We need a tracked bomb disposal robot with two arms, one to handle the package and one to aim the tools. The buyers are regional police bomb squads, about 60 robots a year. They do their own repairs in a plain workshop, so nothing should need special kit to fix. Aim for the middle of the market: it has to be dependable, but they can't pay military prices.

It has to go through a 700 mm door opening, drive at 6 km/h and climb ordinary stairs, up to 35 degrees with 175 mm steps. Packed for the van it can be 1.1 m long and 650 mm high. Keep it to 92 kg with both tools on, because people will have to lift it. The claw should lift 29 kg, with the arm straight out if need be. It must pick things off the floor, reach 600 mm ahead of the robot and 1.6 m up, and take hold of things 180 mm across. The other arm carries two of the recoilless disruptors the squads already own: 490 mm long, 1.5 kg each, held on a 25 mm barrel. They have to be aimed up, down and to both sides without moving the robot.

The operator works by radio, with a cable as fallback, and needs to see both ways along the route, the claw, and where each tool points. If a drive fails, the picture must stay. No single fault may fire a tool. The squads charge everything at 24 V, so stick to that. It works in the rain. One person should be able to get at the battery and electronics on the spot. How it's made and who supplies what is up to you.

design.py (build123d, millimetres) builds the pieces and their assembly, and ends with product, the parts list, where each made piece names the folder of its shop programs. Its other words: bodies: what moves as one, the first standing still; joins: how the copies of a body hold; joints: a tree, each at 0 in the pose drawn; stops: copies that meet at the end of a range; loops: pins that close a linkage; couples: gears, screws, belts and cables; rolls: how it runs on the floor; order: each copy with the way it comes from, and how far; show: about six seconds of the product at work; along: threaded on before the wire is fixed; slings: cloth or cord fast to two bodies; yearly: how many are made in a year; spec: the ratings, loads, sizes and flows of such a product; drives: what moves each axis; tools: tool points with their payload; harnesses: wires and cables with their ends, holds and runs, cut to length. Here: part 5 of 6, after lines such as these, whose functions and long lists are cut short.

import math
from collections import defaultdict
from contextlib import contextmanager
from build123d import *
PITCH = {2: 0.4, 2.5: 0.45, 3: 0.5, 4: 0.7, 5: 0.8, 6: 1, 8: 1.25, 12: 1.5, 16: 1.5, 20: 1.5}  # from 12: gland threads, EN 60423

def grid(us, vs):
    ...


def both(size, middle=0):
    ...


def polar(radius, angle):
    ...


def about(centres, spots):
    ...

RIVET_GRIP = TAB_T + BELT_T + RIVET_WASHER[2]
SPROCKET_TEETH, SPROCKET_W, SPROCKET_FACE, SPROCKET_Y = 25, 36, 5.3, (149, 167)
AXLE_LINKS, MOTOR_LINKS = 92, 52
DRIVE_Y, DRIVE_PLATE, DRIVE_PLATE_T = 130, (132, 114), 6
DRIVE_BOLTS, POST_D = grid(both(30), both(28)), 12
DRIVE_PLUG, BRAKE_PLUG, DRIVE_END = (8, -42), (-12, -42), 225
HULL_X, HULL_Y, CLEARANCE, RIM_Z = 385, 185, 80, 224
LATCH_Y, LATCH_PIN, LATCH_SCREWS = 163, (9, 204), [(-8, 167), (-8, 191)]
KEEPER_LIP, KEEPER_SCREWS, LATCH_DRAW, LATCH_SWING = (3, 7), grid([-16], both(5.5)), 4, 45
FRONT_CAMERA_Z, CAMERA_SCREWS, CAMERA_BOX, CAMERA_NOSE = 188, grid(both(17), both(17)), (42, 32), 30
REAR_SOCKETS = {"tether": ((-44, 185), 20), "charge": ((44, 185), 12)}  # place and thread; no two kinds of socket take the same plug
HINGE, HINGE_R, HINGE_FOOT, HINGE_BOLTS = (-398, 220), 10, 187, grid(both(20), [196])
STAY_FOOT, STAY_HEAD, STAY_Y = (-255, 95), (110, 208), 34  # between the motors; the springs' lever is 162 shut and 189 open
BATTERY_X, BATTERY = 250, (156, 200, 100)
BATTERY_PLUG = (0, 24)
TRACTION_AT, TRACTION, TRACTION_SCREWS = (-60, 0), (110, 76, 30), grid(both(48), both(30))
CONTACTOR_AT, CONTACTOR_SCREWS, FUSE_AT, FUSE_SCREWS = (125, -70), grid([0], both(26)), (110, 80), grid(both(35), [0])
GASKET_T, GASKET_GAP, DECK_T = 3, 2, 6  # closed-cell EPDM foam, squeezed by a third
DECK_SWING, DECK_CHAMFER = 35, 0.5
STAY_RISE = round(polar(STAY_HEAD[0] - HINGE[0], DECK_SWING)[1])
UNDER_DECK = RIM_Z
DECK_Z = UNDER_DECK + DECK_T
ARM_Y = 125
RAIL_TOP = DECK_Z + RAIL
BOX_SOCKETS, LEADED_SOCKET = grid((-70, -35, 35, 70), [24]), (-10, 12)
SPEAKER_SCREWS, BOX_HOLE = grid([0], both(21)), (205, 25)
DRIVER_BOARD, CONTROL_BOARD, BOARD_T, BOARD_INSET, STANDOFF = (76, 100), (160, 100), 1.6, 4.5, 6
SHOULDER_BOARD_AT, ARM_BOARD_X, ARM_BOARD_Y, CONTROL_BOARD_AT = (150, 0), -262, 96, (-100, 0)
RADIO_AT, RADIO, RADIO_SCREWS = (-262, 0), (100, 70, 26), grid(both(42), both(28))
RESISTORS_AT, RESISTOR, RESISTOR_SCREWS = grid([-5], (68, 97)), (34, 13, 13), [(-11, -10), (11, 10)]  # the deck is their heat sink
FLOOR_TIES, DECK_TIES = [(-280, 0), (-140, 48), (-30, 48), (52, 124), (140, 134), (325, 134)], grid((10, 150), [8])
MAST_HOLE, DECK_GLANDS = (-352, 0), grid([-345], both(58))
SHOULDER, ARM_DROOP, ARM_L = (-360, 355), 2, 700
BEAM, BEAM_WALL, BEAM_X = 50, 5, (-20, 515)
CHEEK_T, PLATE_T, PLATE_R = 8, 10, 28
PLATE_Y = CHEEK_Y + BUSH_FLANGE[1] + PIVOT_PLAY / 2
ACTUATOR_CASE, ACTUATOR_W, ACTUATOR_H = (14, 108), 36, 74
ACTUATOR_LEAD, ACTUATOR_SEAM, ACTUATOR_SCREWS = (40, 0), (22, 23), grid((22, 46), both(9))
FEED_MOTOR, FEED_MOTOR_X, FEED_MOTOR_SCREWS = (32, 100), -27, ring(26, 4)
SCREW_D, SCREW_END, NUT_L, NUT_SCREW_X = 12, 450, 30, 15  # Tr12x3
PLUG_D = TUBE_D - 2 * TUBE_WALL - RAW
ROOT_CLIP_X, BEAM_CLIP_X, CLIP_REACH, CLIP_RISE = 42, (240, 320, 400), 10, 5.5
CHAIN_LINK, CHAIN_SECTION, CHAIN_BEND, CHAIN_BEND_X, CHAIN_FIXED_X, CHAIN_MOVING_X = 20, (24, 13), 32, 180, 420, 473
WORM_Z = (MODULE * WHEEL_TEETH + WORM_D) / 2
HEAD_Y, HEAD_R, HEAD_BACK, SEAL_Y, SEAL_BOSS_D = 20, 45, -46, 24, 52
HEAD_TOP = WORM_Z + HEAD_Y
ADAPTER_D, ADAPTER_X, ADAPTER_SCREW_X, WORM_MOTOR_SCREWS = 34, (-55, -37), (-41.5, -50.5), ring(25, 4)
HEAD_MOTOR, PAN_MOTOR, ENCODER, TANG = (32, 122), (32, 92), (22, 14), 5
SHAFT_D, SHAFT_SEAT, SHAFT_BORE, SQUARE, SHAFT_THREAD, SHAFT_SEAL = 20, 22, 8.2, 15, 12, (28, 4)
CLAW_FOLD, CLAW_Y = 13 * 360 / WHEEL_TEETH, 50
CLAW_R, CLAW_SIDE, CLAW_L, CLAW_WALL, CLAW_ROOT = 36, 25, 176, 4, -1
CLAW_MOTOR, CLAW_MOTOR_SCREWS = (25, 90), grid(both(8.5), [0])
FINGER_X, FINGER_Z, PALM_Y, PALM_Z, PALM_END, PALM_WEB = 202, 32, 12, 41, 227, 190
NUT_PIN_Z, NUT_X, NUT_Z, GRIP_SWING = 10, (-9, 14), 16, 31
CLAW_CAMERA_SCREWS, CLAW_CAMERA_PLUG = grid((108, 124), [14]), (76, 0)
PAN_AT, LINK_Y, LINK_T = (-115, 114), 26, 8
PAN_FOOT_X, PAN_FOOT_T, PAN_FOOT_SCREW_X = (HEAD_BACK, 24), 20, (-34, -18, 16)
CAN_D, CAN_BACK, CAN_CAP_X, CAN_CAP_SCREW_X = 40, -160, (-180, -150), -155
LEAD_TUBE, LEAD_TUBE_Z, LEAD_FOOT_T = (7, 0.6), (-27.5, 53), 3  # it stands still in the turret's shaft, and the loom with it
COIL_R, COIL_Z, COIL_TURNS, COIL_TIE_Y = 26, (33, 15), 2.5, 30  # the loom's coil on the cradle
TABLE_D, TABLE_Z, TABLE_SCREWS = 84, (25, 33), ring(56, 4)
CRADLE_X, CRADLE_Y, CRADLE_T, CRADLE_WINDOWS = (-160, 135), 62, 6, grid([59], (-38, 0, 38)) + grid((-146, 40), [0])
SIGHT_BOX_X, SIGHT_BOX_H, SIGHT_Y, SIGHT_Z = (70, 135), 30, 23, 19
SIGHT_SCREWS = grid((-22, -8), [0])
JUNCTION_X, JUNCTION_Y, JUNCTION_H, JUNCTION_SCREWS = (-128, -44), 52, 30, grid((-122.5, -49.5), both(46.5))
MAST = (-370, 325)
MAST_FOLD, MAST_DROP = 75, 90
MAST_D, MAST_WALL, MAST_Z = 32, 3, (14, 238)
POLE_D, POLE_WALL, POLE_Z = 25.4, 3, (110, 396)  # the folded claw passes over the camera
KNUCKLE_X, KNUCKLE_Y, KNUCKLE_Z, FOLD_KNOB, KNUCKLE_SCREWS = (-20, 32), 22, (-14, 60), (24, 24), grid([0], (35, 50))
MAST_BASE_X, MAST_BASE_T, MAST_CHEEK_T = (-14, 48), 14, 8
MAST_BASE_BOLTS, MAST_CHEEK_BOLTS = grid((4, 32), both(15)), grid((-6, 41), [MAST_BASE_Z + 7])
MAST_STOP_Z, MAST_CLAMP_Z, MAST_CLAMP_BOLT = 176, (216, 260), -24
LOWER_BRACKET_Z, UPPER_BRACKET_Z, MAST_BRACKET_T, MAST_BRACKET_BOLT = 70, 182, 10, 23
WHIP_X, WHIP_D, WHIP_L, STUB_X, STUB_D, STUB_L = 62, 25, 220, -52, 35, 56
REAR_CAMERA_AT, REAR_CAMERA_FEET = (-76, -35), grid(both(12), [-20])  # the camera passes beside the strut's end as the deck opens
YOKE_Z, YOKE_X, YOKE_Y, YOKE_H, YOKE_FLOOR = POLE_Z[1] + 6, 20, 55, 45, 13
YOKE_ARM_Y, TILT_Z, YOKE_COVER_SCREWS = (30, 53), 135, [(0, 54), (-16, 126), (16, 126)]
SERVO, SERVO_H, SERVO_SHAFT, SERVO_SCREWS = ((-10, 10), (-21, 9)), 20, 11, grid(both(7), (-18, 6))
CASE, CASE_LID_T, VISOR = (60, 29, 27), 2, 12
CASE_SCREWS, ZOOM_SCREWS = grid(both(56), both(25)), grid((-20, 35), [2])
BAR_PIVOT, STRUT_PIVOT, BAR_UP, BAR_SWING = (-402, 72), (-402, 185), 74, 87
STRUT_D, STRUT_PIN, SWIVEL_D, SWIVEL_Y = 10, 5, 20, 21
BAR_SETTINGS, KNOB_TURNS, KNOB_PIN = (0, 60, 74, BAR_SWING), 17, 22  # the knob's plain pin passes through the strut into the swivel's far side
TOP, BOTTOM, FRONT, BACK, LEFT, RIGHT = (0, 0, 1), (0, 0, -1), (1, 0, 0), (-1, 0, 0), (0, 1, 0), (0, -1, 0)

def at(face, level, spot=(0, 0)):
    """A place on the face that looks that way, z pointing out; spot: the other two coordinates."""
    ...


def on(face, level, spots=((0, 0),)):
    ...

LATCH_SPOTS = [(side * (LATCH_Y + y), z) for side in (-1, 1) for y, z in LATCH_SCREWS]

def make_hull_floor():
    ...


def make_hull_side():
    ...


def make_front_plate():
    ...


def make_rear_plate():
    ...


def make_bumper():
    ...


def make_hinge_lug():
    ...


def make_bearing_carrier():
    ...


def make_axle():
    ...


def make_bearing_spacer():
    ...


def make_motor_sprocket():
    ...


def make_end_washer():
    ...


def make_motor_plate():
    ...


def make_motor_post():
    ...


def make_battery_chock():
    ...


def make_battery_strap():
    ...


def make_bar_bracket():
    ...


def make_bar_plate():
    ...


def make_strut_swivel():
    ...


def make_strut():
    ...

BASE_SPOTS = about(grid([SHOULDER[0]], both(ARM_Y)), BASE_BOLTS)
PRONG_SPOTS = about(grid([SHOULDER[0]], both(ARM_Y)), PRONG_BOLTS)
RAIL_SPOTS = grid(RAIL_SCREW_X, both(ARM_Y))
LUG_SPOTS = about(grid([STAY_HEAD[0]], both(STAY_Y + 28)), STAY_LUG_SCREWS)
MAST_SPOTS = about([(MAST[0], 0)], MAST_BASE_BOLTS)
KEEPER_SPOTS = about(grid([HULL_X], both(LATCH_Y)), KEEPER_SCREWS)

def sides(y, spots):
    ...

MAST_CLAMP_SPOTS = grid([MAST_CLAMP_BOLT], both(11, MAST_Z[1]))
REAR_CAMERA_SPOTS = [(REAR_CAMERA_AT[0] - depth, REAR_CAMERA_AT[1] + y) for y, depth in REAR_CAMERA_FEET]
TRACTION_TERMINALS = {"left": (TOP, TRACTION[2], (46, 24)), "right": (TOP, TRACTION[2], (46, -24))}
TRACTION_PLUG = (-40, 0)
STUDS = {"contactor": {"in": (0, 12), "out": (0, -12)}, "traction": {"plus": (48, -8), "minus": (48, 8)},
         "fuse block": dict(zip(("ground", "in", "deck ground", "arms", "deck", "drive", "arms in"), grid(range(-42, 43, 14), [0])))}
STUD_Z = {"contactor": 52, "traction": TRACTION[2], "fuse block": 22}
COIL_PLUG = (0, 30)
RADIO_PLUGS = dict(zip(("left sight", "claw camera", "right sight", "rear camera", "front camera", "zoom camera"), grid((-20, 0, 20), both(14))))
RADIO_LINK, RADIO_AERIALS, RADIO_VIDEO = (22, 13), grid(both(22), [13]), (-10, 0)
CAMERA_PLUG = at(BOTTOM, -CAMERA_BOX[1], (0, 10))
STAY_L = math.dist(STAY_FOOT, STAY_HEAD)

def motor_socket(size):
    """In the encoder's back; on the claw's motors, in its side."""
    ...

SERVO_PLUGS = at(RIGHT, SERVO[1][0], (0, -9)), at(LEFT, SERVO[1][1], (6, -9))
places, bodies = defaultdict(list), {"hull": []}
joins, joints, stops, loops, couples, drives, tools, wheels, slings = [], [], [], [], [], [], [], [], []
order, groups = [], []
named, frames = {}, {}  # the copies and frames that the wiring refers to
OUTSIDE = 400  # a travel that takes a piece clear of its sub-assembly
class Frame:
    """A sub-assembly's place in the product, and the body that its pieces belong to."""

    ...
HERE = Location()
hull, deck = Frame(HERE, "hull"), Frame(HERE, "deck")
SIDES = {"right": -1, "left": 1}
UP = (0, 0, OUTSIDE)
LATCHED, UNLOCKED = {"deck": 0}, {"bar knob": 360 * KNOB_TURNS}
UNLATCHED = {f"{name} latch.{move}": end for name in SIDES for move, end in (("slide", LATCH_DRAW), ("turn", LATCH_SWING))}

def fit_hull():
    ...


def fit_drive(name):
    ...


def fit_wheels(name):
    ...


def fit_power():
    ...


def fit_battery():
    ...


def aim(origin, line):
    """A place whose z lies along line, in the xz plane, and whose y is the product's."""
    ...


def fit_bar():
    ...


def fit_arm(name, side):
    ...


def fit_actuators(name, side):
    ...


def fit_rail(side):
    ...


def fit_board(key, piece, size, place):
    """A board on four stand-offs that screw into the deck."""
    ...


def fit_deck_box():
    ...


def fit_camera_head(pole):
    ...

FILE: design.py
def fit_mast():
    foot = deck.sub(Pos(MAST[0], 0, MAST[1]))
    mast = frames["mast"] = foot.sub(body="mast")
    pole = foot.sub(body="mast pole")
    mast.put("Mast knuckle", HERE)
    tube = mast.put("Mast tube", HERE)
    mast.screws("Set", 6, 16, on(FRONT, KNUCKLE_X[1], KNUCKLE_SCREWS))
    for piece, z in (("Lower bracket", LOWER_BRACKET_Z), ("Upper bracket", UPPER_BRACKET_Z)):
        joins.append([mast.put(piece, Pos(0, 0, z)), tube, "clamp"])
        mast.screws("Cap", 4, 25, on(FRONT, 12, [(MAST_BRACKET_BOLT, z + MAST_BRACKET_T / 2)]))
    clamp = mast.put("Mast clamp", HERE)
    joins.append([clamp, tube, "clamp"])
    mast.screws("Cap", 6, 20, on(LEFT, 11, MAST_CLAMP_SPOTS[:1]))
    inner = pole.put("Mast pole", HERE)
    mast.put("Star knob", at(LEFT, 11, MAST_CLAMP_SPOTS[1]))
    stop = pole.screws("Set", 5, 10, on(FRONT, POLE_D / 2 - POLE_WALL + 10, [(0, MAST_STOP_Z)]))[0]
    shelf = LOWER_BRACKET_Z + MAST_BRACKET_T
    mast.device("rear camera", "Drive camera", Pos(*REAR_CAMERA_AT, shelf + CAMERA_BOX[0] / 2) * Rot(0, 0, 180) * at(FRONT, 0), BACK)
    mast.screws("Cap", 3, 16, on(BOTTOM, LOWER_BRACKET_Z, REAR_CAMERA_SPOTS))
    mast.device("whip", "Whip antenna", Pos(WHIP_X, 0, shelf))
    mast.device("stub", "Stub antenna", Pos(STUB_X, 0, UPPER_BRACKET_Z + MAST_BRACKET_T))
    with pole.aside("camera head", TOP):
        fit_camera_head(pole)
    pole.screws("Button", 3, 6, on(FRONT, POLE_D / 2, [(0, POLE_Z[1] - 10)]) + on(BACK, -POLE_D / 2, [(0, POLE_Z[1] - 10)]))
    outer = KNUCKLE_Y + MAST_CHEEK_T
    cheek = foot.put("Mast cheek", Pos(0, outer - MAST_CHEEK_T / 2, 0), LEFT)
    foot.put("Mast base", HERE, RIGHT)
    foot.put("Mast cheek", Pos(0, MAST_CHEEK_T / 2 - outer, 0), RIGHT)
    foot.screws("Button", 5, 16, sides(outer, MAST_CHEEK_BOLTS))
    mast.each("Shoulder screw 8x8", sides(outer, [(0, 0)]))
    lock = mast.each("Star knob", sides(outer, [FOLD_KNOB]))[0]
    foot.joint("mast fold", "hinge", "mast", LEFT, range=[0, MAST_FOLD], holds_by=[lock, cheek])
    mast.joint("mast height", "slide", pole.body, TOP, (0, 0, MAST_Z[1]), range=[-MAST_DROP, 0], holds_by=[clamp, inner])
    stops.extend({"joint": "mast fold", "at": end, "between": [lock, cheek]} for end in (0, MAST_FOLD))
    stops.extend({"joint": "mast height", "at": end, "between": [stop, tube]} for end in (-MAST_DROP, 0))


ARMS = {"claw": -1, "turret": 1}


def fit_deck():
    plate = deck.put("Deck", Pos(0, 0, DECK_Z))
    joins.append([deck.put("Deck gasket", at(BOTTOM, UNDER_DECK + GASKET_GAP)), plate, "glue"])
    for side in SIDES.values():
        fit_rail(side)
    deck.screws("Button", 6, 16, on(BOTTOM, UNDER_DECK, RAIL_SPOTS))
    deck.each("Stay lug", [Pos(STAY_HEAD[0], 0, STAY_HEAD[1]) * Rot(0, 0, turn) * Pos(0, STAY_Y + 8, 0) for turn in (0, 180)], BOTTOM)
    deck.screws("Button", 5, 16, on(TOP, DECK_Z, LUG_SPOTS))
    deck.each("Latch keeper", on(TOP, DECK_Z, grid([HULL_X], both(LATCH_Y))))
    deck.screws("Button", 4, 8, on(TOP, DECK_Z + 2, KEEPER_SPOTS))
    deck.device("radio", "Radio unit", at(BOTTOM, UNDER_DECK, RADIO_AT))
    deck.screws("Button", 4, 12, on(TOP, DECK_Z, about([RADIO_AT], RADIO_SCREWS)))
    for k, place in enumerate(on(BOTTOM, UNDER_DECK, RESISTORS_AT), 1):
        deck.device(f"resistor {k}", "Outlet resistor", place)
        deck.sub(place).screws("Button", 3, 8, on(TOP, 2.5, RESISTOR_SCREWS))
    deck.put("Grommet", at(TOP, DECK_Z, BOX_HOLE))
    for name, spot, kind in zip(SIDES, DECK_GLANDS, (" narrow", "")):  # the left one's seal has a hole for each aerial lead
        named[f"{name} deck gland"] = deck.gland(12, at(TOP, DECK_Z, spot), kind)
    named["mast gland"] = deck.gland(12, at(BOTTOM, UNDER_DECK, MAST_HOLE))
    deck.tie("radio tie", named["radio"], at(BOTTOM, UNDER_DECK - RADIO[2], (RADIO_AT[0] - 40, 0)))
    deck.tie("tool lead tie", named["radio"], at(BOTTOM, UNDER_DECK - RADIO[2], (RADIO_AT[0] - 10, 28)))
    for name, side in ARMS.items():
        deck.tie(f"{name} lead tie", named["radio"], at(BOTTOM, UNDER_DECK - RADIO[2], (RADIO_AT[0] + 36, side * 28)))
    for k, place in enumerate(on(BOTTOM, UNDER_DECK, DECK_TIES)):
        deck.tie(f"deck tie {k}", "Deck-1", place)
    fit_board("shoulder board", "Driver board", DRIVER_BOARD, at(TOP, DECK_Z, SHOULDER_BOARD_AT))
    fit_deck_box()
    for name, side in ARMS.items():
        with deck.aside(f"{name} arm", TOP):
            fit_arm(name, side)
    deck.screws("Cap", 8, 20, on(BOTTOM, UNDER_DECK, BASE_SPOTS))
    deck.screws("Button", 6, 16, on(BOTTOM, UNDER_DECK, PRONG_SPOTS))
    for name, side in ARMS.items():
        fit_actuators(name, side)
    with deck.aside("mast", TOP):
        fit_mast()
    deck.screws("Button", 5, 16, on(BOTTOM, UNDER_DECK, MAST_SPOTS))
    fit_board("control board", "Control board", CONTROL_BOARD, at(BOTTOM, UNDER_DECK, CONTROL_BOARD_AT))
    for name, side in ARMS.items():
        fit_board(f"{name} board", "Arm board", DRIVER_BOARD, at(BOTTOM, UNDER_DECK, (ARM_BOARD_X, side * ARM_BOARD_Y)))


STAYS = hull.sub(aim(STAY_FOOT, Vector(STAY_HEAD[0] - STAY_FOOT[0], 0, STAY_HEAD[1] - STAY_FOOT[1])))


def stay_screw(frame, spot, side):
    return frame.put("Shoulder screw 8x16", at((0, -side, 0), side * (STAY_Y - 8), spot), (0, -30 * side, 0), (0, 0, 150), (2 * OUTSIDE, 0, 0))


def fit_stays():
    """The gas springs lie in the hull at their free length, screwed to their feet."""
    for side in SIDES.values():
        place = Pos(0, side * STAY_Y, 0)
        hull.step([STAYS.add("Stay tube", place, "stay tubes"), STAYS.add("Stay rod", place, "stay rods")], TOP)
        stay_screw(hull, STAY_FOOT, side)


def hook_up_stays(raised):
    """The pinned deck is swung up to its stop, where its lugs meet the eyes of the free springs. Shutting it then loads them."""
    for side in SIDES.values():
        screw = stay_screw(deck, STAY_HEAD, side)
        order[-1]["aside"] = {copy: [10, 0, STAY_RISE] for copy in raised}
        raised.append(screw)


def close_hull():
    fit_stays()
    below = set(sum(bodies.values(), []))
    with deck.aside("deck", (0, 0, 60), (10, 0, 0), UP):
        fit_deck()
    on_deck = [copy for copy in sum(bodies.values(), []) if copy not in below]
    grip = 2 * (PLATE_Y + PLATE_T) + 0.2
    for name, side in SIDES.items():
        hull.pin("Hinge pin", 9, at((0, side, 0), side * (ARM_Y + grip / 2), HINGE), grip)
        latch = hull.sub(Pos(HULL_X, side * LATCH_Y, 0))
        pair = [latch.add("Latch base"), latch.add("Latch hook", HERE, f"{name} latch")]
        latch.step(pair, (0, 0, LATCH_DRAW), (OUTSIDE, 0, 0))
        latch.joint(f"{name} latch", "turn-slide", f"{name} latch", TOP, (LATCH_PIN[0], 0, LATCH_PIN[1]), about=LEFT, range={"slide": [0, LATCH_DRAW], "turn": [0, LATCH_SWING]},
                    after={f"{name} latch.slide": LATCH_DRAW}, holds_by=pair)  # a lever past centre draws the hook down behind the keeper's lip
    hull.screws("Button", 4, 10, on(FRONT, HULL_X + 2, LATCH_SPOTS))
    hook_up_stays(on_deck)
    hull.joint("deck", "hinge", "deck", RIGHT, (HINGE[0], 0, HINGE[1]), range=[0, DECK_SWING], holds_by=["Stay tube-1", "Stay rod-1"],
               after={**UNLATCHED, **UNLOCKED, "anti-flip bar": BAR_SWING})
    stops.append({"joint": "deck", "at": 0, "between": ["Deck-1", "Front plate-1"]})
    stops.append({"joint": "deck", "at": DECK_SWING, "between": ["Left shoulder plate-1", "Rear plate-1"]})
    STAYS.joint("stay tubes", "hinge", "stay tubes", LEFT)
    STAYS.sub(body="stay tubes").joint("stay rods", "slide", "stay rods", TOP)
    loops.append({"between": ["stay rods", "deck"], "at": STAYS.point(0, 0, STAY_L), "axis": LEFT})


fit_hull()
fit_power()
for hand in SIDES:
    fit_drive(hand)
fit_battery()
fit_bar()
close_hull()
for hand in SIDES:
    fit_wheels(hand)


# ================================================================ wiring
# Rails: battery 24 V, 13 Ah. Its 70 A fuse feeds the contactor, and that the traction controller (2 x 21 A, 2 x 32 A on stairs) and the arms' 20 A fuse.
#   Its 7.5 A fuse feeds the control board, so that no fault in a drive takes the radio down. That board shares the arms' supply out through three
#   10 A fuses, and makes 12 V, 2 A each for the radio (0.8 A), the cameras (1.3 A) and the servos (0.6 A), and 5 V for itself.
# Drivers: the traction controller has the two drive motors; the control board their brakes, the contactor's coil, the speaker and the servo bus;
#   the shoulder board the four actuators; the claw board telescope, wrist, roll and grip; the turret board telescope, tilt and rotation.
#   A board takes its address from the voltage on its lead's sixth wire: claw 0.1, shoulders 2.5, turret 5 V.
#   It reads each motor's current and its two-channel encoder or potentiometer, and finds the
#   encoders' datum by running slowly on to the stops. One shoulder moves at a time, and the arms work while the robot stands or creeps.
# The stop button cuts contactor, brakes and tool outlets; the driver boards' logic stays on and goes on counting.
# The tool outlets are shorted and cut off on both poles until the key switch, the enable relay and their own relay all close.
#   The enable relay needs both a hardware timer, which runs two minutes from the key, and a guard processor that hears the console by itself.
#   Each outlet has its own 15 ohm resistor and resettable fuse: a shorted lead draws 1.5 A, and leaves the other outlet working.
# The charge socket is dead behind a diode and a 3 A fuse. The six cameras go to the radio unit, which also sends video and sound down the tether.
harnesses = []
SIGNAL = "AWG28 PTFE"


def harness(name, ends, holds, runs, wires=(), cover="sleeve", **more):
    """cover: what the runs wear that aren't braided."""
    # Under their covers the bus and video wires are twisted in pairs
    runs = [{"via": run, "cover": cover} if cover and isinstance(run, list) else run for run in runs]
    holds = {key: named[hold] if isinstance(hold, str) else hold for key, hold in holds.items()}
    harnesses.append({"name": name, "ends": ends, "holds": holds, "runs": runs, "wires": list(wires), **more})


def plug(key, by, place, **more):
    mouth = frames[key].sub(place)
    return {"on": named[key], "by": by, "at": mouth.point(), "out": mouth.way(TOP), "row": mouth.way(FRONT), **more}


def threaded(end):
    return {**end, "fitted_in_place": True}


def later(end, key):
    return {**end, "after": named[key]}


def header(key, reference):
    return {"board": named[f"{key} board"], "ref": reference, "keyed": "numbered sleeve"}


def lug(key, name, out):
    return {"on": named[key], "by": "ring M5", "at": frames[key].point(*STUDS[key][name], STUD_Z[key]), "out": out, "row": TOP}


def fork(frame, spot, along, **more):
    return {"at": frame.point(*spot), "along": frame.way(along), **more}


def led(frame, *spots):
    return [frame.point(*spot) for spot in spots]


def braided(*via, **more):
    return {"via": list(via), "cover": "braid", **more}


def motor_plug(key, size, by="Micro-Fit 2x3"):
    return threaded(plug(key, by, motor_socket(size), keyed="numbered sleeve"))


def video_plug(camera):
    return threaded(plug("radio", "JST PH 4", at(TOP, RADIO[2], RADIO_PLUGS[camera]), keyed="numbered sleeve"))


def straight(a, b, *rows, first=1):
    """Pin to pin; each row is net, wire and amps."""
    return [[net, f"{a}.{first + k}", f"{b}.{1 + k}", wire, amps] for k, (net, wire, amps) in enumerate(rows)]


def motor_rows(k, size, amps, signal=SIGNAL):
    return [(f"M{k}A", f"{size} PTFE red", amps), ("+5V", f"{signal} orange", 0.02), (f"M{k}B", f"{size} PTFE blue", amps),
            ("GND", f"{signal} black", 0.02), (f"SENSE{k}A", f"{signal} white", 0.01), (f"SENSE{k}B", f"{signal} green", 0.01)]


def camera_rows(name, line="CONTROL"):
    return [("CAMERA_12V", f"{SIGNAL} red", 0.35), ("GND", f"{SIGNAL} black", 0.35), (f"VIDEO_{name}", f"{SIGNAL} yellow", 0.01), (f"{line}_{name}", f"{SIGNAL} grey", 0.01)]


SERVO_ROWS = [("SERVO_12V", f"{SIGNAL} red", 0.6), ("GND", f"{SIGNAL} black", 0.6), ("SERVO", f"{SIGNAL} yellow", 0.01)]


def tool_cable(k, a, first_a, b, first_b):
    """Each tool outlet has a screened pair of its own."""
    cores = [[f"TOOL{k}{pole}", str(first_a + n), str(first_b + n), colour, 1] for n, (pole, colour) in enumerate((("A", "white"), ("B", "blue")))]
    return {"kind": "2x0.08 screened twisted robot cable", "d": 2.1, "from": a, "to": b, "cores": cores}


def bus_wires(a, b, rail):
    return straight(a, b, (f"{rail}_24V>+24V", "AWG16 PTFE red", 9.6), ("GND", "AWG16 PTFE black", 9.6), ("BUS_A", "AWG22 PTFE white", 0.05),
                    ("BUS_B", "AWG22 PTFE green", 0.05), ("LOGIC_24V", "AWG22 PTFE orange", 0.1), (f"{rail}_ID>ID", "AWG22 PTFE grey", 0.01))


def wire_hull():
    red, black, last = "AWG6 silicone red", "AWG6 silicone black", named["battery"]
    harness("Battery lead", {"pack": plug("battery", "SB50", at(BACK, -BATTERY[0] / 2, BATTERY_PLUG) * Rot(0, 0, 180)), "plus": lug("fuse block", "in", RIGHT), "minus": lug("fuse block", "ground", RIGHT)},
            {}, [["pack", 103, [98, 22, 108], "plus"], ["pack", 125, [88, 12, 108], "minus"]], [["BATTERY", "pack.1", "plus.1", red, 45], ["GND", "pack.2", "minus.1", black, 45]], None, after=last)
    for name, start, end, way, *wire in (
            ("Contactor feed", lug("fuse block", "drive", RIGHT), lug("contactor", "in", LEFT), [130, [132, 15, 130]], "DRIVE_FUSED", red, 42),
            ("Traction feed", lug("contactor", "out", BACK), lug("traction", "plus", FRONT), [150, [58, -42, 124]], "DRIVE_24V", red, 42),
            ("Traction return", lug("fuse block", "ground", BACK), lug("traction", "minus", FRONT), [106, [28, 42, 109]], "GND", black, 42),
            ("Arms feed", lug("contactor", "out", FRONT), lug("fuse block", "arms in", RIGHT), [175, [158, -55, 138], [154, 10, 130]], "DRIVE_24V", "AWG6 silicone red", 16)):
        harness(name, {"from": start, "to": end}, {}, [["from", *way, "to"]], straight("from", "to", wire), None, after=last)
    for name, side in SIDES.items():
        harness(f"{name.capitalize()} drive lead", {"outlet": plug("traction", "XT60", at(*TRACTION_TERMINALS[name]), keyed="coloured sleeve"),
                                                    "motor": plug(f"{name} drive", "XT60", at(FRONT, DRIVE_END, DRIVE_PLUG), keyed="coloured sleeve")}, {},
                [["outlet", 210, [5, side * 19, 156], [70, side * 35, 160], [92, side * 68, 155], "motor"]],
                straight("outlet", "motor", (f"{name.upper()}_A", "AWG12 silicone red", 21), (f"{name.upper()}_B", "AWG12 silicone black", 21)), after=last)
    ends = {**{reference: header("control", reference) for reference in ("J1", "J6", "J9")}, "video": video_plug("front camera"), "camera": plug("front camera", "JST PH 4", CAMERA_PLUG),
            "picture": plug("radio", "JST PH 2", at(TOP, RADIO[2], RADIO_VIDEO)), "plus": lug("fuse block", "deck", LEFT), "arms": lug("fuse block", "arms", LEFT),
            "minus": lug("fuse block", "deck ground", LEFT), "coil": plug("contactor", "JST XH 2", at(BACK, -24, COIL_PLUG)),
            "bus": plug("traction", "JST XH 2", at(TOP, TRACTION[2], TRACTION_PLUG)),
            **{name: plug(f"{name} drive", "JST XH 2", at(FRONT, DRIVE_END, BRAKE_PLUG), keyed="length of the branch") for name in SIDES},
            **{name: plug(f"{name} socket", "solder", at(BOTTOM, -14), pitch=3.5) for name in REAR_SOCKETS}}
    wires = [["+24V", "plus.1", "J1.1", "AWG18 PTFE red", 4], ["ARMS_24V", "arms.1", "J9.2", "AWG12 PTFE red", 16], ["GND", "minus.1", "J9.1", "AWG12 PTFE black", 20],
             ["VIDEO_OUT", "picture.1", "tether.3", f"{SIGNAL} yellow", 0.01], ["GND", "picture.2", "tether.4", f"{SIGNAL} black", 0.01],
             ["GND", "J1.2", "tether.5", "AWG22 PTFE black", 0.05]]
    for k, (end, a, b, amps) in enumerate((("coil", "RUN_24V", "COIL", 0.15), ("left", "RUN_24V", "BRAKES", 0.4), ("right", "RUN_24V", "BRAKES", 0.4), ("bus", "BUS_A", "BUS_B", 0.05),
                                           ("tether", "TETHER_A", "TETHER_B", 0.05), ("charge", "CHARGE", "GND", 2.5))):
        wires += straight("J6", end, (a, "AWG24 PTFE orange", amps), (b, "AWG24 PTFE blue", amps), first=2 * k + 1)
    harness("Hull", ends, {"deck": "radio tie", **{f"t{k}": f"floor tie {k}" for k in range(len(FLOOR_TIES))}},
            [braided("deck", 190, [-345, 0, 172], [-345, 0, 118], "t0", 155, "t1", 115, "t2", 125, "t3"),
             ["deck", 150, [-205, 0, 178], "J6"], ["deck", 150, [-205, 12, 180], "J1"], ["deck", 180, [-200, 8, 160], "J9"], ["deck", 75, [-260, 6, 180], "video"], ["deck", 65, [-280, 0, 184], "picture"],
             ["t0", 170, [-320, -25, 110], [-345, -42, 170], "tether"], ["t0", 170, [-320, 25, 110], [-345, 42, 170], "charge"],
             ["t1", 100, [-123, 38, 104], [-116, 12, 132], "bus"], ["t3", 95, "plus"], ["t3", 80, "arms"], ["t3", 66, "minus"], ["t2", 215, [25, 30, 88], [50, -50, 90], "coil"],
             ["t2", 200, [20, 60, 90], [48, 100, 100], [66, 102, 140], "left"], ["t2", 240, [20, 20, 88], [40, -70, 92], [62, -95, 115], "right"],
             ["t3", 95, "t4", 190, "t5", 240, [352, 118, 140], [342, 80, 192], [320, 30, 198], "camera"]],
            wires + straight("video", "camera", *camera_rows("FRONT", "SOUND")), after=last)


def wire_deck():
    last = named["turret board"]
    for (name, side), reference in zip(ARMS.items(), ("J2", "J3")):
        harness(f"{name.capitalize()} board lead", {"from": header("control", reference), "to": header(name, "J5")}, {"tie": f"{name} lead tie"},
                [["from", 100, [-160, side * 30, 184], "tie", 105, [-256, side * 44, 184], [-258, side * 78, 180], "to"]], bus_wires("from", "to", name.upper()), after=last)
    harness("Radio lead", {"J7": header("control", "J7"), "radio": plug("radio", "JST XH 6", at(FRONT, RADIO[0] / 2, RADIO_LINK))}, {}, [["J7", 55, [-185, -22, 192], "radio"]],
            straight("J7", "radio", ("RADIO_12V", "AWG24 PTFE red", 0.85), ("GND", "AWG24 PTFE black", 0.85), ("RADIO_TX", f"{SIGNAL} white", 0.01), ("RADIO_RX", f"{SIGNAL} green", 0.01),
                     ("GND", "AWG24 PTFE black", 1.35), ("CAMERA_12V", "AWG24 PTFE orange", 1.35)), after=last)
    harness("Outlet resistors", {"J11": header("control", "J11"), **{f"R{k}": plug(f"resistor {k}", "lead", at(BACK, -RESISTOR[0] / 2, (0, 7))) for k in (1, 2)}}, {},
            [["J11", 70, [-54, 58, 198], "R1"], ["J11", 100, [-58, 72, 199], "R2"]],
            [wire for k in (1, 2) for wire in straight("J11", f"R{k}", (f"BRANCH{k}", "AWG24 PTFE red", 1), (f"LIMITED{k}", "AWG24 PTFE white", 1), first=2 * k - 1)], after=last)
    x, y = BOX_HOLE
    pairs = (("switch", "FUSED_24V", "ON_24V", 2.8), ("stop", "ON_24V", "RUN_24V", 2), ("key", "KEY_24V", "KEYED_24V", 1), ("speaker", "SPEAKER_A", "SPEAKER_B", 0.5))
    harness("Deck box", {"J4": header("control", "J4"), "J5": header("control", "J5"), "board": threaded(header("shoulder", "J5")),
                         **{key: plug(key, "solder", at(BACK, -8, (0, -19)), pitch=3) for key in ("switch", "stop", "key")},
                         "speaker": plug("speaker", "solder", at(BACK, -13, (0, 12)), pitch=3)},
            {"t0": "deck tie 0", "t1": "deck tie 1", "seal": fork(deck, (x, y, DECK_Z), TOP, by="glue", on="Grommet-1")},
            [["J4", 140, [-80, 32, 182], [-30, 6, 190], "t0"], ["J5", 66, [-20, 10, 190], "t0"], braided("t0", 142, "t1"), ["t1", 79, [x - 14, y - 4, 207], "seal"],
             ["seal", 95, [x - 22, 14, DECK_Z + 40], "board"], ["seal", 90, [x - 12, 52, DECK_Z + 32], "switch"], ["seal", 90, [x - 12, -2, DECK_Z + 32], "stop"],
             ["seal", 115, [x - 8, 70, DECK_Z + 34], "key"], ["seal", 125, [x - 4, -20, DECK_Z + 32], "speaker"]],
            bus_wires("J4", "board", "SHOULDER") + [wire for k, (end, a, b, amps) in enumerate(pairs)
                                                    for wire in straight("J5", end, (a, "AWG24 PTFE red", amps), (b, "AWG24 PTFE orange", amps), first=2 * k + 1)],
            after=named["shoulder board"])
    for k, (name, hand) in enumerate(grid(ARMS, SIDES)):
        key, y, rows = f"{name} {hand} actuator", BOX_SOCKETS[k][0], motor_rows(k + 1, "AWG20", 4.7, "AWG22 PTFE")[:5]
        outer = ARMS[name] == SIDES[hand]
        harness(f"{key.capitalize()} socket", {"board": header("shoulder", f"J{k + 1}"), "socket": plug(f"box socket {k}", "lead", at(BOTTOM, LEADED_SOCKET[0]))}, {},
                [["socket", 75 if outer else 65, "board"]], straight("board", "socket", *rows), after=named["shoulder board"])
        way = [90, "tie", 85] if outer else [110, [6, 1.4 * y, RAIL_TOP]]
        harness(key.capitalize(), {"plug": plug(f"box socket {k}", "M12 power 5", at(TOP, LEADED_SOCKET[1]), keyed="length of the lead"),
                                   "unit": plug(key, "lead", at(BOTTOM, ACTUATOR_CASE[0] - 6, ACTUATOR_LEAD))}, {"tie": f"rail tie {ARMS[name]}"} if outer else {},
                [["unit", *way, "plug"]], straight("plug", "unit", *rows), after=named[key])


def wire_arm(name, side):
    """From the boards to the socket on the gear head. The arm comes off with it: its plugs pass the deck's window."""
    arm, head, joint = frames[f"{name} arm"], frames[f"{name} head"], "wrist" if name == "claw" else "turret tilt"
    y = side * ARM_Y
    channels = range(1, 5 if name == "claw" else 4)
    ends = {**{f"J{k}": threaded(header(name, f"J{k}")) for k in channels}, "feed": later(motor_plug(f"{name} telescope", FEED_MOTOR), f"{name} chain"),
            "head": motor_plug(joint, HEAD_MOTOR), "socket": later(plug(f"{name} joint socket", "lead", at(BOTTOM, LEADED_SOCKET[0])), f"{name} chain")}
    holds = {"under": fork(deck, (SHOULDER[0] + 14, y, UNDER_DECK - 14), TOP), "base": f"{name} base gland", "root": f"{name} root clip",
             "flank": fork(arm, (170, -side * (BEAM / 2 + 3.8), 0), (0.7071, 0, -0.7071), by="tape", on=named[f"{name} beam"]),  # a flat adhesive clip, clear of the actuator
             **{f"b{k}": f"{name} beam clip {k}" for k in range(len(BEAM_CLIP_X))}, "chain": {**named[f"{name} chain clip"], "along": arm.way(BACK)},
             "shelf": f"{name} shelf clip", "gland": f"{name} head gland"}
    bend = [(CHAIN_BEND_X + x, 0, (BEAM + CHAIN_SECTION[1]) / 2 + CHAIN_BEND + z) for x, z in (polar(CHAIN_BEND, angle) for angle in range(270, 89, -45))]
    runs = [*(["under", length, f"J{k}"] for k, length in zip(channels, (80, 85, 95, 110)[::side])),
            braided("under", 65, "base", 335, [-462, y, 285], [-462, y, 365], [-400, y, 408], "root"),
            braided("root", 146, *led(arm, (105, -side * 16, 29), (138, -side * 27, 27)), "flank", 90, *led(arm, (200, -side * 26, -28)), "b0", 81, "b1", 81, "b2"),
            braided("b2", 225, *led(arm, (462, side * 20, -32), (492, side * 36, 0), (470, side * 16, 33)), "chain"),
            braided("chain", 645, *led(arm, (300, 0, bend[0][2]), *bend, (CHAIN_MOVING_X - 36, 0, HEAD_TOP + 10)), "shelf"),
            braided("b0", 180, *led(arm, (170, 0, -44), (120, 0, -50)), "feed"), ["shelf", 43, "socket"],
            braided("shelf", 170, *led(head, (-176, -8, 82), (-160, -36, 68), (-180, -62, 52)), "gland"), ["gland", 45, "head"]]
    wires, cables, pin = straight("J1", "feed", *motor_rows(1, "AWG22", 3.8)) + straight("J2", "head", *motor_rows(2, "AWG22", 3.8)), [], 1
    for k, (source, rows) in enumerate(BEYOND_HEAD[name].items()):
        if source not in ends:
            ends[source] = video_plug(source)
            runs.append(["under", 170, [-320, side * 70, 178 - 6 * k], source])
        wires += straight("socket", source, *rows, first=pin)
        pin += len(rows)
    if name == "turret":
        ends["tools"] = threaded(header("control", "J10"))
        holds["tie"] = "tool lead tie"
        runs.append(["under", 155, [-325, 70, 172], "tie", 140, [-225, 30, 176], [-185, 36, 176], "tools"])
        cables = [tool_cable(k + 1, "tools", 1 + 3 * k, "socket", pin + 3 * k) for k in (0, 1)]  # the screens take the pins between
    harness(f"{name.capitalize()} arm", ends, holds, runs, wires, cables=cables, after=named[joint])


BEYOND_HEAD = {"claw": {"J3": motor_rows(3, "AWG26", 0.9), "J4": motor_rows(4, "AWG26", 1.1), "claw camera": camera_rows("CLAW")},
               "turret": {"J3": motor_rows(3, "AWG26", 1.2), "right sight": camera_rows("RIGHT"), "left sight": camera_rows("LEFT")}}


def joint_loom(name, loads):
    """The elbow plug on the gear head, at which the loom of claw or turret parts from the arm's, and the wires from it to each load."""
    wires = []
    for load, rows in zip(loads, BEYOND_HEAD[name].values()):
        wires += straight("plug", load, *rows, first=len(wires) + 1)
    return {"plug": plug(f"{name} joint socket", "push-pull 20", at(TOP, LEADED_SOCKET[1]) * Rot(0, 0, 90), exit=frames[f"{name} head"].way(FRONT))}, wires


def wire_claw():
    # Where a bundle leaves a hollow shaft it is potted in polyurethane, which also seals the bore
    head, claw = frames["claw head"], frames["claw"]
    ends, wires = joint_loom("claw", ("roll", "grip", "camera"))
    ends.update(roll=motor_plug("claw roll", CLAW_MOTOR, "DF11 2x3"), grip=motor_plug("grip", CLAW_MOTOR, "DF11 2x3"),
                camera=threaded(plug("claw camera", "JST GH 4", at(RIGHT, 5, CLAW_CAMERA_PLUG))))  # all three pass the nut and the square hole, so the claw comes off
    harness("Claw", ends, {"shaft": fork(claw, (0, CLAW_ROOT, 0), LEFT, by="glue", on="Wrist shaft-1")},
            [braided("plug", 320, *led(head, (-130, -58, 76), (-70, -62, 30), (-18, -62, 4), (0, -30, 0)), "shaft"), ["shaft", 55, *led(claw, (12, 19, 8)), "roll"],
             ["shaft", 50, *led(claw, (12, 19, -6)), "grip"], ["shaft", 110, *led(claw, (20, 19, 2), (60, 15, 2)), "camera"]], wires, after=named["claw nut"])

def wire_turret():
    """The loom only bends: in a free loop round the tilt axis, and in a coil round the lead tube's top, where a shrunk boot holds it."""
    head, turret, cradle = frames["turret head"], frames["turret"], frames["cradle"]
    ends, wires = joint_loom("turret", ("turn", "right sight", "left sight"))
    ends["turn"] = motor_plug("turret rotation", PAN_MOTOR, "JST PH 6")
    x, z = PAN_AT
    low, can = z - HEAD_Y - PAN_FOOT_T + 3, turret.sub(Pos(x - CAN_BACK, WORM_Z, z))
    holds = {"link": "link clip", "foot": fork(turret, (x, -LINK_Y, low), LEFT, by="tape", on="Turret housing-1"),
             "under": fork(can, (-60, 0, -CAN_D / 2 - 2), FRONT, tie="Motor can-1"),
             "can": "can gland", "boot": fork(cradle, (0, 0, LEAD_TUBE_Z[1] - TABLE_Z[1] - 2), TOP, by="tape", on=named["lead tube"]), "table": "coil tie", "sights": "sight tie"}
    quarters = round(4 * COIL_TURNS)
    coil = [(*polar(COIL_R, 90 * (k + 1 - quarters)), COIL_Z[0] + (COIL_Z[1] - COIL_Z[0]) * k / (quarters - 1)) for k in range(quarters)]
    runs = [braided("plug", 390, *led(head, (-120, -60, 60), (-70, -60, -10), (0, -58, -44), (52, -52, -8), (20, -44, 28)), "link"),
            braided("link", 95, *led(turret, (x + 14, -48, low - 4)), "foot"),
            {"via": ["foot", 111, *led(turret, (x, -12, low), (x, -3, low + 4), *((x, 0, z + LEAD_TUBE_Z[0] + up) for up in range(1, 62, 20))), "boot"]},
            braided("boot", 410, *led(cradle, (-14, -8, COIL_Z[0] + 3), *coil), "table"),
            braided("foot", 175, *led(turret, (x, LINK_Y + LINK_T, low), (x + 24, WORM_Z, low + 6)), "under", 185, *led(can, (30, 0, -36), (62, 0, -18)), "can"),
            ["table", 100, *led(cradle, *((*polar(COIL_TIE_Y + 2, angle), 13) for angle in (135, 180, 225))), "sights"],
            ["can", 75, *led(can, (8, 7, 0), (4, 0, 7), (0, -7, 0)), "turn"]]
    for hand in SIDES:
        ends.update({f"{hand} sight": threaded(plug(f"{hand} sight", "JST PH 4", at(BACK, -28), keyed="numbered sleeve")),
                     f"{hand} outlet": plug(f"{hand} tool socket", "solder", at(BOTTOM, -14), pitch=5)})
        runs += [["sights", 135, *led(cradle, (28, -16, 11), (SIGHT_BOX_X[0], 0, 13)), f"{hand} sight"], ["table", 130, *led(cradle, (JUNCTION_X[1], 0, 13)), f"{hand} outlet"]]
    cables = [tool_cable(k + 1, "plug", len(wires) + 1 + 3 * k, f"{hand} outlet", 1) for k, hand in enumerate(SIDES)]
    harness("Turret", ends, holds, runs, wires, cables=cables, after="@cradle")


def wire_mast():
    mast, yoke = frames["mast"], frames["yoke"]
    stator, rotor = named["slip ring"]
    harness("Mast", {"J8": threaded(header("control", "J8")), "video": video_plug("zoom camera"), "ring": {"on": stator, "by": "lead", "at": mast.point(0, 0, YOKE_Z + 8), "out": BOTTOM}},
            {"gland": "mast gland"},
            [braided("ring", 560, *led(mast, (0, 0, 100), (0, 0, -10), (34, 0, -40)), "gland"), ["gland", 155, [-310, -20, 176], "video"], ["gland", 245, [-310, -28, 172], [-190, -26, 178], "J8"]],
            straight("ring", "J8", *SERVO_ROWS) + straight("ring", "video", *camera_rows("MAST"), first=4), after=named["turret board"])
    harness("Camera servos", {"ring": {"on": rotor, "by": "lead", "at": yoke.point(2.8, 0, 32), "out": FRONT}, "pan": plug("camera pan", "JST GH 3", SERVO_PLUGS[1]),
                              "tilt": threaded(plug("camera tilt", "JST GH 3", SERVO_PLUGS[0]))}, {},
            [["ring", 21, *led(yoke, (11, 3, 33)), "pan"], ["ring", 125, *led(yoke, (13, 10, 30), (13, 30, 32), (13, 39, 52), (4, 41, 90)), "tilt"]],
            straight("ring", "pan", *SERVO_ROWS) + straight("ring", "tilt", *SERVO_ROWS), after="@pan servo")
    harness("Zoom camera", {"ring": {"on": rotor, "by": "lead", "at": yoke.point(0, -2.8, 32), "out": RIGHT}, "camera": threaded(plug("zoom camera", "JST GH 4", at(BACK, -30)))},
            {"arm": fork(yoke, (0, -39, 90), TOP, by="tape", on="Bearing arm-1")},
            [["ring", 98, *led(yoke, (0, -32, 32), (0, -43, 52)), "arm", 135, *led(yoke, (0, -47, TILT_Z - 8), (0, -30, TILT_Z), (-14, -20, TILT_Z), (-44, -14, TILT_Z)), "camera"]],
            straight("ring", "camera", *camera_rows("MAST")), after="Pan gear-1")
    harness("Rear camera", {"camera": plug("rear camera", "JST PH 4", CAMERA_PLUG), "video": video_plug("rear camera")}, {"gland": "right deck gland"},
            [["camera", 255, *led(mast, (-12, -44, 84), (34, -60, 10)), "gland"], ["gland", 140, [-305, -40, 182], "video"]],
            straight("video", "camera", *camera_rows("REAR", "SOUND")), after=named["turret board"])
    for name, spot, way, inside in (("whip", RADIO_AERIALS[0], [175, *led(mast, (58, 46, 20))], 115), ("stub", RADIO_AERIALS[1], [285, *led(mast, (-40, 44, 130), (6, 58, 20))], 145)):
        harness(f"{name.capitalize()} antenna", {"aerial": plug(name, "SMA", at(BOTTOM, -24), exit=LEFT),
                                                 "radio": threaded(plug("radio", "SMA", at(BACK, -RADIO[0] / 2 - 4, spot), keyed="coloured sleeve"))},
                {"gland": "left deck gland"}, [["aerial", *way, "gland", inside, [-358, 20 - spot[0], 185], "radio"]],
                cables=[{"kind": "coax RG178", "d": 1.8, "from": "aerial", "to": "radio"}], cover=None, after=named["turret board"])


wire_hull()
wire_deck()
for arm_name, arm_side in ARMS.items():
    wire_arm(arm_name, arm_side)
wire_claw()
wire_turret()
wire_mast()


# ================================================================ the pieces' list
BLACK, CLEAR_ANODISED, GOLD = "#2a2b2e anodised aluminium", "aluminium", "#d9b45a anodised aluminium"
MADE = {
    ("aluminium 6061-T6", BLACK): [
        "Hull side", "Front plate", "Rear plate", "Bumper", "Hinge lug", "Bearing carrier", "Skid bracket", "Bar bracket", "Bar plate", "Roller spacer",
        "Deck", "Deck box", "Rail cap", "Stay lug", "Shoulder base", "Left shoulder plate", "Right shoulder plate", "Pin spacer", "Actuator foot", "Left cheek",
        "Right cheek", "Horn block", "Beam saddle", "Root block", "Gear cover", "Beam", "Nose guide", "Inner tube", "Gear head", "Gear lid", "Worm cap", "Motor cover",
        "Cover end", "Claw housing", "Claw lid", "Claw cover", "Port cover", "Finger post", "Turret link", "Turret housing", "Motor can", "Can cap", "Turntable", "Cradle",
        "Tool bracket", "Tool clamp", "Sight housing", "Junction box", "Mast base", "Mast cheek", "Mast knuckle", "Mast tube", "Mast pole", "Mast clamp",
        "Lower bracket", "Upper bracket", "Yoke base", "Yoke lid", "Servo arm", "Bearing arm", "Camera case"],
    ("aluminium 6061-T6", CLEAR_ANODISED): ["Motor plate", "Motor post", "Stay foot", "Battery chock", "Motor adapter", "Claw bulkhead"],
    ("aluminium 6061-T6", GOLD): ["Finger tip"],
    ("aluminium 6063-T6", CLEAR_ANODISED): ["Rail"],
    ("aluminium 7075-T6", BLACK): ["Wheel hub", "Finger plate", "Palm", "Palm cap"],
    ("aluminium 5052-H32", BLACK): ["Hull floor", "Guide tab", "Beam skirt", "Battery strap", "Box angle", "Chain shelf", "Servo cover", "Arm cover", "Camera visor"],
    ("stainless steel 304", "steel"): ["Lead tube", "Lead tube foot"],
    ("stainless steel 303", "stainless steel"): [
        "Bearing spacer", "End washer", "Bar pin", "Roller axle", "Strut swivel", "Trunnion", "Hinge pin", "Tube plug", "Finger pin",
        "Pan spindle", "Tilt trunnion"],
    ("alloy steel 42CrMo4", "zinc steel"): ["Axle", "Actuator pin", "Wrist shaft", "Tilt shaft", "Turret shaft", "Grip screw"],
    ("alloy steel 42CrMo4", "blackened steel"): ["Strut"],
    ("steel C45", "blackened steel"): ["Sprocket", "Motor sprocket"],
    ("case-hardening steel 16MnCr5", "blackened steel"): ["Feed gear", "Roll gear", "Roll pinion", "Roll spindle", "Worm"],
    ("phosphor bronze", "bronze"): ["Grip nut", "Grip block"],
    ("brass C360", "brass"): ["Pan gear", "Pan pinion"],
    ("acetal (POM)", "black plastic"): ["Skid", "Chain shoe", "Claw tube guide", "Turret tube guide"],
    ("acetal (POM)", "dark grey plastic"): ["Roller"],
    ("rubber NR", "black rubber"): ["Track", "Finger pad"],
    ("foam", "black rubber"): ["Deck gasket", "Box gasket", "Base gasket"],
    ("FR4", "green"): ["Driver board", "Arm board", "Control board"],
}


def tapped(spots, m, depth):
    return [{"male": False, "d": m, "pitch": PITCH[m], "from": Frame(p, None).point(), "to": Frame(p, None).point(0, 0, -depth)} for p in spots]


def stud(m, start, end, pitch=None):
    return [{"male": True, "d": m, "pitch": pitch or PITCH[m], "from": [0, 0, start], "to": [0, 0, end]}]


def bought(name, finish, material, grams, threads=None, **more):
    return {"bought": name, "finish": finish, "material": material, "grams": grams, **({"threads": threads} if threads else {}), **more}


WHEEL = "pneumatic wheel 4.10/3.50-4 on a split steel rim"
TRACTION_MOTOR = "DC motor 24 V 500 W with 22:1 bevel gearbox, 145 rpm, and spring-applied brake"
ACTUATOR = "linear actuator 24 V 2500 N, stroke 170, 10 mm/s, 4.7 A, self-locking, with end switches and potentiometer"
FEED = "DC motor 32 mm 24 V 80 W with 33:1 planetary gearhead, 2.1 N m at 285 rpm, and two-channel encoder"
HEAD = "DC motor 32 mm 24 V 80 W with 246:1 high-torque planetary gearhead, 13 N m at 38 rpm, and two-channel encoder"
TURN = "DC motor 32 mm 24 V 30 W with 66:1 planetary gearhead, 2.4 N m, and two-channel encoder"
GRIP = "DC motor 25 mm 24 V 25 W with 158:1 planetary gearhead, 4.2 N m, and two-channel encoder"
ROLL = "DC motor 25 mm 24 V 20 W with 546:1 planetary gearhead, 8 N m, and two-channel encoder"
BUS_SERVO = "bus servo 12 V 1 N m, endless, with magnetic encoder and slip clutch"
LEAD_SCREW = "lead screw Tr12x3 with machined end and bronze nut"
SLIP_RING = "capsule slip ring 12.4 mm, 8 ways, 2 A"
LATCH, STAY = "over-centre draw latch", "gas spring 8/18, 375/495, 400 N out and 500 N in, damped both ways"
BOUGHT = {
    "Tyre": bought(WHEEL, "#3c3b39 rubber", "rubber NR", 900), "Split rim": bought(WHEEL, "black paint", "steel", 520),
    "Sprocket ring": bought("shim ring DIN 988 20x28x1", "steel", "steel", 2.3),
    "Axle chain": bought(f"roller chain 06B-1, {AXLE_LINKS} links", "blackened steel", "steel", 360),
    "Motor chain": bought(f"roller chain 06B-1, {MOTOR_LINKS} links", "blackened steel", "steel", 205),
    "Track carcass": bought("endless flat belt 2055 x 80 x 2, two plies of rubberised polyester cord", "black rubber", "rubber NR", 385),
    "Worm wheel": bought("throated worm wheel CuAl10Fe5Ni5, module 2.5, 30 teeth, centres 50, finish-bored with keyways and pin holes", "bronze", "bronze", 620),
    "Drive gearmotor": bought(TRACTION_MOTOR, "grey paint", "steel", 4300, tapped(on(TOP, 0, DRIVE_BOLTS), 6, 14)),
    "Drive shaft": bought(TRACTION_MOTOR, "steel", "steel", 200, tapped(on(TOP, SPROCKET_Y[0] + SPROCKET_W / 2 - DRIVE_Y - 0.5), 8, 17)),
    "Battery": bought("sealed lead-acid battery pack 24 V 13 Ah with SB50 socket", "dark grey plastic", "ABS", 8600),
    "Traction controller": bought("two-channel motor controller 24 V 2 x 32 A, 64 A peak", "blue paint", "aluminium", 260, tapped(on(BOTTOM, 0, TRACTION_SCREWS), 4, 8)),
    "Contactor": bought("sealed contactor 24 V 100 A", "black plastic", "PBT-GF30", 190, tapped(on(BOTTOM, 0, CONTACTOR_SCREWS), 4, 8)),
    "Fuse block": bought("fuse block with negative bar and slow fuses of 70 A, 20 A and 7.5 A", "black plastic", "PBT-GF30", 95, tapped(on(BOTTOM, 0, FUSE_SCREWS), 4, 8)),
    "Radio unit": bought("radio unit 12 V 10 W: 900 MHz modem, 2.4 GHz sender, six camera ports with sound or control line, video outlet", "aluminium", "aluminium", 240, tapped(on(BOTTOM, 0, RADIO_SCREWS), 4, 10)),
    "Drive camera": bought("sealed colour camera 12 V 2 W with infrared lamps and microphone", "black plastic", "aluminium", 90,
                           tapped(on(TOP, 0, CAMERA_SCREWS) + on(RIGHT, -CAMERA_BOX[0] / 2, REAR_CAMERA_FEET), 3, 9)),
    "Claw camera": bought("sealed wedge camera 12 V 2 W with lamps", "black plastic", "aluminium", 70, tapped(on(RIGHT, 0, CLAW_CAMERA_SCREWS), 3, 8)),
    "Sight module": bought("sealed camera module 12 V 3 W with two pointing lasers and lamp", "dark grey plastic", "aluminium", 70,
                           tapped(on(TOP, CRADLE_T + SIGHT_BOX_H - 4 - SIGHT_Z, SIGHT_SCREWS), 3, 8)),
    "Zoom camera": bought("zoom camera block 36x, 12 V 4 W, with serial control", "dark grey plastic", "ABS", 150, tapped(on(BOTTOM, 3 - CASE[2], ZOOM_SCREWS), 3, 7)),
    "Camera window": bought("glass disc 37.6 x 2", "clear", "glass", 6),
    "Disruptor": bought("recoilless disruptor, outline only", "stainless steel", "titanium", 1500),
    "Whip antenna": bought("rod antenna 900 MHz", "black plastic", "PVC", 110, stud(16, 0, -12)),
    "Stub antenna": bought("stub antenna 2.4 GHz", "white plastic", "ASA", 60, stud(16, 0, -12)),
    "Panel socket": bought("sealed panel socket M16, 2 poles, with cap, 5 A", "black plastic", "PA6", 18, stud(16, 0, -14)),
    "Tether socket": bought("sealed panel socket M20, 5 poles, with cap", "black plastic", "PA6", 24, stud(20, 0, -14)),
    "Charge socket": bought("sealed coaxial DC socket M12 with cap, 5 A", "black plastic", "PA6", 10, stud(12, 0, -14)),
    "Actuator socket": bought("panel socket M12 power, L-coded, 5 poles, 16 A, with leads", "stainless steel", "brass", 14, stud(12, 0, LEADED_SOCKET[0])),
    "Joint socket": bought("sealed push-pull socket, 20 poles, with potted leads", "chrome", "brass", 14, stud(12, 0, LEADED_SOCKET[0])),
    "Key switch": bought("sealed key switch 16 mm, 24 V 3 A, key free only when off", "stainless steel", "stainless steel", 24, stud(16, 0, -14)),
    "Stop button": bought("emergency stop button 16 mm, 24 V 3 A", "red plastic", "PA6", 20, stud(16, 0, -14)),
    "Power switch": bought("lit latching push switch 16 mm, 24 V 5 A", "stainless steel", "stainless steel", 18, stud(16, 0, -14)),
    "Speaker": bought("waterproof speaker 8 ohm 2 W", "black plastic", "ABS", 30, tapped(on(TOP, 5, SPEAKER_SCREWS), 3, 5)),
    "Outlet resistor": bought("aluminium-housed wirewound resistor 15 ohm 25 W with leads, on for 0.2 s at a time", "aluminium", "aluminium", 16),
    "Latch base": bought(LATCH, "stainless steel", "stainless steel", 55), "Latch hook": bought(LATCH, "stainless steel", "stainless steel", 25),
    "Latch keeper": bought("keeper for over-centre draw latch", "stainless steel", "stainless steel", 10),
    "Stay tube": bought(STAY, "black paint", "steel", 200), "Stay rod": bought(STAY, "chrome", "steel", 85),
    "Actuator case": bought(ACTUATOR, "#6f7070 plastic", "PA6-GF30", 620), "Actuator barrel": bought(ACTUATOR, "aluminium", "aluminium", 90),
    "Actuator collar": bought(ACTUATOR, "#6f7070 plastic", "PA6-GF30", 20), "Actuator rod": bought(ACTUATOR, "stainless steel", "stainless steel", 220),
    "Feed gearmotor": bought(FEED, "steel", "steel", 400, tapped(on(TOP, 0, FEED_MOTOR_SCREWS), 3, 8)), "Feed motor shaft": bought(FEED, "steel", "steel", 12),
    "Head gearmotor": bought(HEAD, "steel", "steel", 520, tapped(on(TOP, 0, WORM_MOTOR_SCREWS), 3, 8)), "Head motor shaft": bought(HEAD, "steel", "steel", 12),
    "Turret gearmotor": bought(TURN, "steel", "steel", 340, tapped(on(TOP, 0, WORM_MOTOR_SCREWS), 3, 8)), "Turret motor shaft": bought(TURN, "steel", "steel", 12),
    "Grip gearmotor": bought(GRIP, "steel", "steel", 210, tapped(on(TOP, 0, CLAW_MOTOR_SCREWS), 3, 8)), "Grip motor shaft": bought(GRIP, "steel", "steel", 6),
    "Roll gearmotor": bought(ROLL, "steel", "steel", 220, tapped(on(TOP, 0, CLAW_MOTOR_SCREWS), 3, 8)), "Roll motor shaft": bought(ROLL, "steel", "steel", 6),
    "Servo": bought(BUS_SERVO, "black plastic", "PA6-GF30", 24, tapped(on(BOTTOM, -SERVO_H, SERVO_SCREWS), 2.5, 7)), "Servo shaft": bought(BUS_SERVO, "steel", "steel", 4),
    "Lead screw": bought(LEAD_SCREW, "steel", "steel", 340), "Lead nut": bought(LEAD_SCREW, "bronze", "bronze", 110, tapped(sides(PLUG_D / 2, [(0, NUT_SCREW_X)]), 4, 5.7)),
    "Slip ring": bought(SLIP_RING, "black plastic", "ABS", 6), "Slip ring rotor": bought(SLIP_RING, "black plastic", "ABS", 2, tapped(on(TOP, YOKE_H), 2.5, 7)),
    "Energy chain": bought("energy chain 13 x 24, pitch 20, R32, 33 links, self-supporting over 500, with a fixed and a pivoting end bracket", "black plastic", "PA6", 100),
    "Axle seal": bought("shaft seal 25x42x7 NBR", "black rubber", "rubber NBR", 10), "Wiper": bought("wiper ring 32x40x4 NBR", "black rubber", "rubber NBR", 2),
    "Pivot bush": bought("flanged plain bush ISO 3547 25x28, flange 35x1.5, cut to 9", "bronze", "bronze", 14),
    "Nose bush": bought("plain bush ISO 3547 32x36x30, PTFE on bronze", "bronze", "bronze", 52),
    "Spindle bush": bought("flanged plain bush ISO 3547 12x14x12, PTFE on bronze", "bronze", "bronze", 5), "Pinion bush": bought("plain bush 10x12x20", "bronze", "bronze", 5),
    "Thrust bearing": bought("needle thrust cage AXK 0821 with two washers AS 0821", "steel", "steel", 8),
    "Needle bearing": bought("drawn cup needle bearing HK 2512", "steel", "steel", 21), "Roll washer": bought("thrust washer 25x35x1, PTFE on bronze", "bronze", "bronze", 4),
    "Shaft seal": bought("shaft seal 20x28x4 NBR", "black rubber", "rubber NBR", 2), "Roll seal": bought("shaft seal 25x32x4 NBR", "black rubber", "rubber NBR", 1.5),
    "Worm shim": bought("shim rings DIN 988 22x32", "steel", "steel", 1.7), "Circlip 20": bought("circlip DIN 471 20x1.2", "blackened steel", "spring steel", 1.3),
    "Support ring": bought("support ring DIN 988 S 20x28x2", "steel", "steel", 4.7),
    **{f"Bearing {size} {which}": bought(f"{kind} ball bearing {size}", "steel", "steel", grams)
       for size, kind, *rings in (("7002", "angular contact", 10, 21), ("708", "angular contact", 4, 8), ("6904", "deep groove", 13, 24))
       for which, grams in zip(("inner", "outer"), rings)},
    "Core plug": bought("core plug DIN 443 12", "zinc steel", "steel", 2),
    "Breather": bought("membrane breather M12x1.5 IP68", "black plastic", "PA6", 3, stud(12, 0, -10)),
    "Spring pin 3x18": bought("spring pin ISO 8752 3x18", "blackened steel", "spring steel", 0.6),
    "Grooved pin 5x26": bought("grooved pin ISO 8740 5x26", "steel", "steel", 4), "Grooved pin 8x20": bought("grooved pin ISO 8740 8x20", "steel", "steel", 8),
    "Grommet": bought("grommet 12 x 18 for 6 mm plate", "black rubber", "rubber EPDM", 2), "Lead seal": bought("slit edge grommet 14 x 14 for 4 mm wall", "black rubber", "rubber EPDM", 2),
    "Key 6x28": bought("parallel key DIN 6885 A 6x6x28", "steel", "steel", 8), "Key 6x18": bought("parallel key DIN 6885 A 6x6x18", "steel", "steel", 5),
    "Key 6x32": bought("parallel key DIN 6885 A 6x6x32", "steel", "steel", 9),
    "Shoulder screw 8x8": bought("shoulder screw ISO 7379 8x8 M6", "stainless steel", "stainless steel", 10, stud(6, -8, -17.5)),
    "Shoulder screw 8x16": bought("shoulder screw ISO 7379 8x16 M6", "stainless steel", "stainless steel", 13, stud(6, -16, -25.5)),
    "Slot nut": bought("slot nut 8, M6", "zinc steel", "steel", 14, tapped(on(TOP, -1.5), 6, 9)),
    "Stand off": bought("hexagon stand-off M3x6, male and female", "brass", "brass", 1, stud(3, 0, -5) + tapped(on(TOP, STANDOFF), 3, 5)),
    "Wide washer": bought("washer ISO 7093 M5", "stainless steel", "stainless steel", 2), "Shoe washer": bought("washer ISO 7093 M8", "stainless steel", "stainless steel", 6),
    "Rivet washer": bought("washer ISO 7093 M4", "stainless steel", "stainless steel", 0.8),
    "Tow eye": bought("eye bolt DIN 580 M8", "stainless steel", "stainless steel", 50, stud(8, 0, -13)),
    "Star knob": bought("star knob screw 36 mm, M6x22", "black plastic", "PA6", 20, stud(6, 0, -22)),
    "Small knob": bought("star knob screw 25 mm, M5x16", "black plastic", "PA6", 10, stud(5, 0, -16)),
    "Strut knob": bought("star knob screw 25 mm, M6x10 with locating pin 5x22", "black plastic", "PA6", 15, stud(6, 0, KNOB_PIN / 2 - SWIVEL_Y)),
    "Strut end": bought("round knob screw 24 mm, M5x6", "black plastic", "PA6", 10, stud(5, 0, -6)),
    "Arm rest": bought("rubber buffer 30x15, M6", "black rubber", "rubber NR", 18, stud(6, 0, -10)),
    "Head buffer": bought("rubber buffer 24x10, M4", "black rubber", "rubber NR", 7, stud(4, 0, -4)),
    "Gland M12": bought("barrier gland M12x1.5 IP68, filled with resin round its wires", "black plastic", "PA6", 4, stud(12, 0, -8)),
    "Gland M12 narrow": bought("barrier gland M12x1.5 IP68 with reducing seal, filled with resin round its wires", "black plastic", "PA6", 4, stud(12, 0, -8)),
    "Lock nut M12x1.5": bought("lock nut for cable gland M12x1.5", "black plastic", "PA6", 0.8, tapped(on(TOP, 5), 12, 5)),
    "Gland M16": bought("barrier gland M16x1.5 IP68, filled with resin round its wires", "black plastic", "PA6", 7, stud(16, 0, -8)),
    "Cable clip": bought("cushioned P-clip 7 mm", "black plastic", "PA6", 2), "Narrow cable clip": bought("cushioned P-clip 6 mm", "black plastic", "PA6", 2),
    "Tie mount": bought("adhesive cable tie mount 13 x 13", "black plastic", "PA6", 0.5),
    "Track rivet": {"bought": f"RIVET 4x{RIVET_GRIP}"}, "Lock nut M4": {"bought": "ISO10511 M4"},
}
SCREW_NORMS = {"Cap": "ISO4762", "Button": "ISO7380", "Sunk": "ISO10642", "Set": "ISO4026", "Hex": "ISO4017"}


def standard(name):
    first, *rest = name.split()
    if first in SCREW_NORMS:
        return {"bought": f"{SCREW_NORMS[first]} {rest[-1]}", "finish": "stainless steel"}
    norm = {"Bearing": f"BEARING {rest[0]}", "Thin": f"ISO4035 {rest[-1]}", "E": f"DIN6799 {rest[-1]}"}[first]
    return {"bought": norm}


pieces = {name: {"folder": name.lower().replace(" ", "_"), "material": material, "finish": finish} for (material, finish), names in MADE.items() for name in names}
pieces.update({name: BOUGHT.get(name) or standard(name) for name in places if name not in pieces})
for name, hubs in (("Wrist shaft", [CLAW_Y + CLAW_ROOT]), ("Tilt shaft", both(LINK_Y + LINK_T)), ("Turret shaft", [TABLE_Z[1]])):
    pieces[name]["threads"] = [stud(SHAFT_THREAD, z + math.copysign(1.5, z), z + math.copysign(7, z), 1)[0] for z in hubs]
pieces["Grip screw"]["threads"] = stud(8, PALM_WEB + 0.5, PALM_END - 0.5)
pieces["Grip nut"]["threads"] = tapped(on(FRONT, NUT_X[1]), 8, NUT_X[1] - NUT_X[0])


def copies(name, piece):
    return [place * piece for place in places[name]]


if __name__ == "__main__":
    assembly = Compound(children=[
        *copies("Hull side", make_hull_side()),  # Hull side
        *copies("Front plate", make_front_plate()),  # Front plate
        *copies("Rear plate", make_rear_plate()),  # Rear plate
        *copies("Hull floor", make_hull_floor()),  # Hull floor
        *copies("Bumper", make_bumper()),  # Bumper
        *copies("Hinge lug", make_hinge_lug()),  # Hinge lug
        *copies("Battery chock", make_battery_chock()),  # Battery chock
        *copies("Bearing carrier", make_bearing_carrier()),  # Bearing carrier
        *copies("Bearing spacer", make_bearing_spacer()),  # Bearing spacer
        *copies("Axle", make_axle()),  # Axle
        *copies("End washer", make_end_washer()),  # End washer
        *copies("Motor sprocket", make_motor_sprocket()),  # Motor sprocket
        *copies("Motor plate", make_motor_plate()),  # Motor plate
        *copies("Motor post", make_motor_post()),  # Motor post
        *copies("Battery strap", make_battery_strap()),  # Battery strap
        *copies("Bar bracket", make_bar_bracket()),  # Bar bracket
        *copies("Strut", make_strut()),  # Strut
        *copies("Strut swivel", make_strut_swivel()),  # Strut swivel
        *copies("Bar plate", make_bar_plate()),  # Bar plate
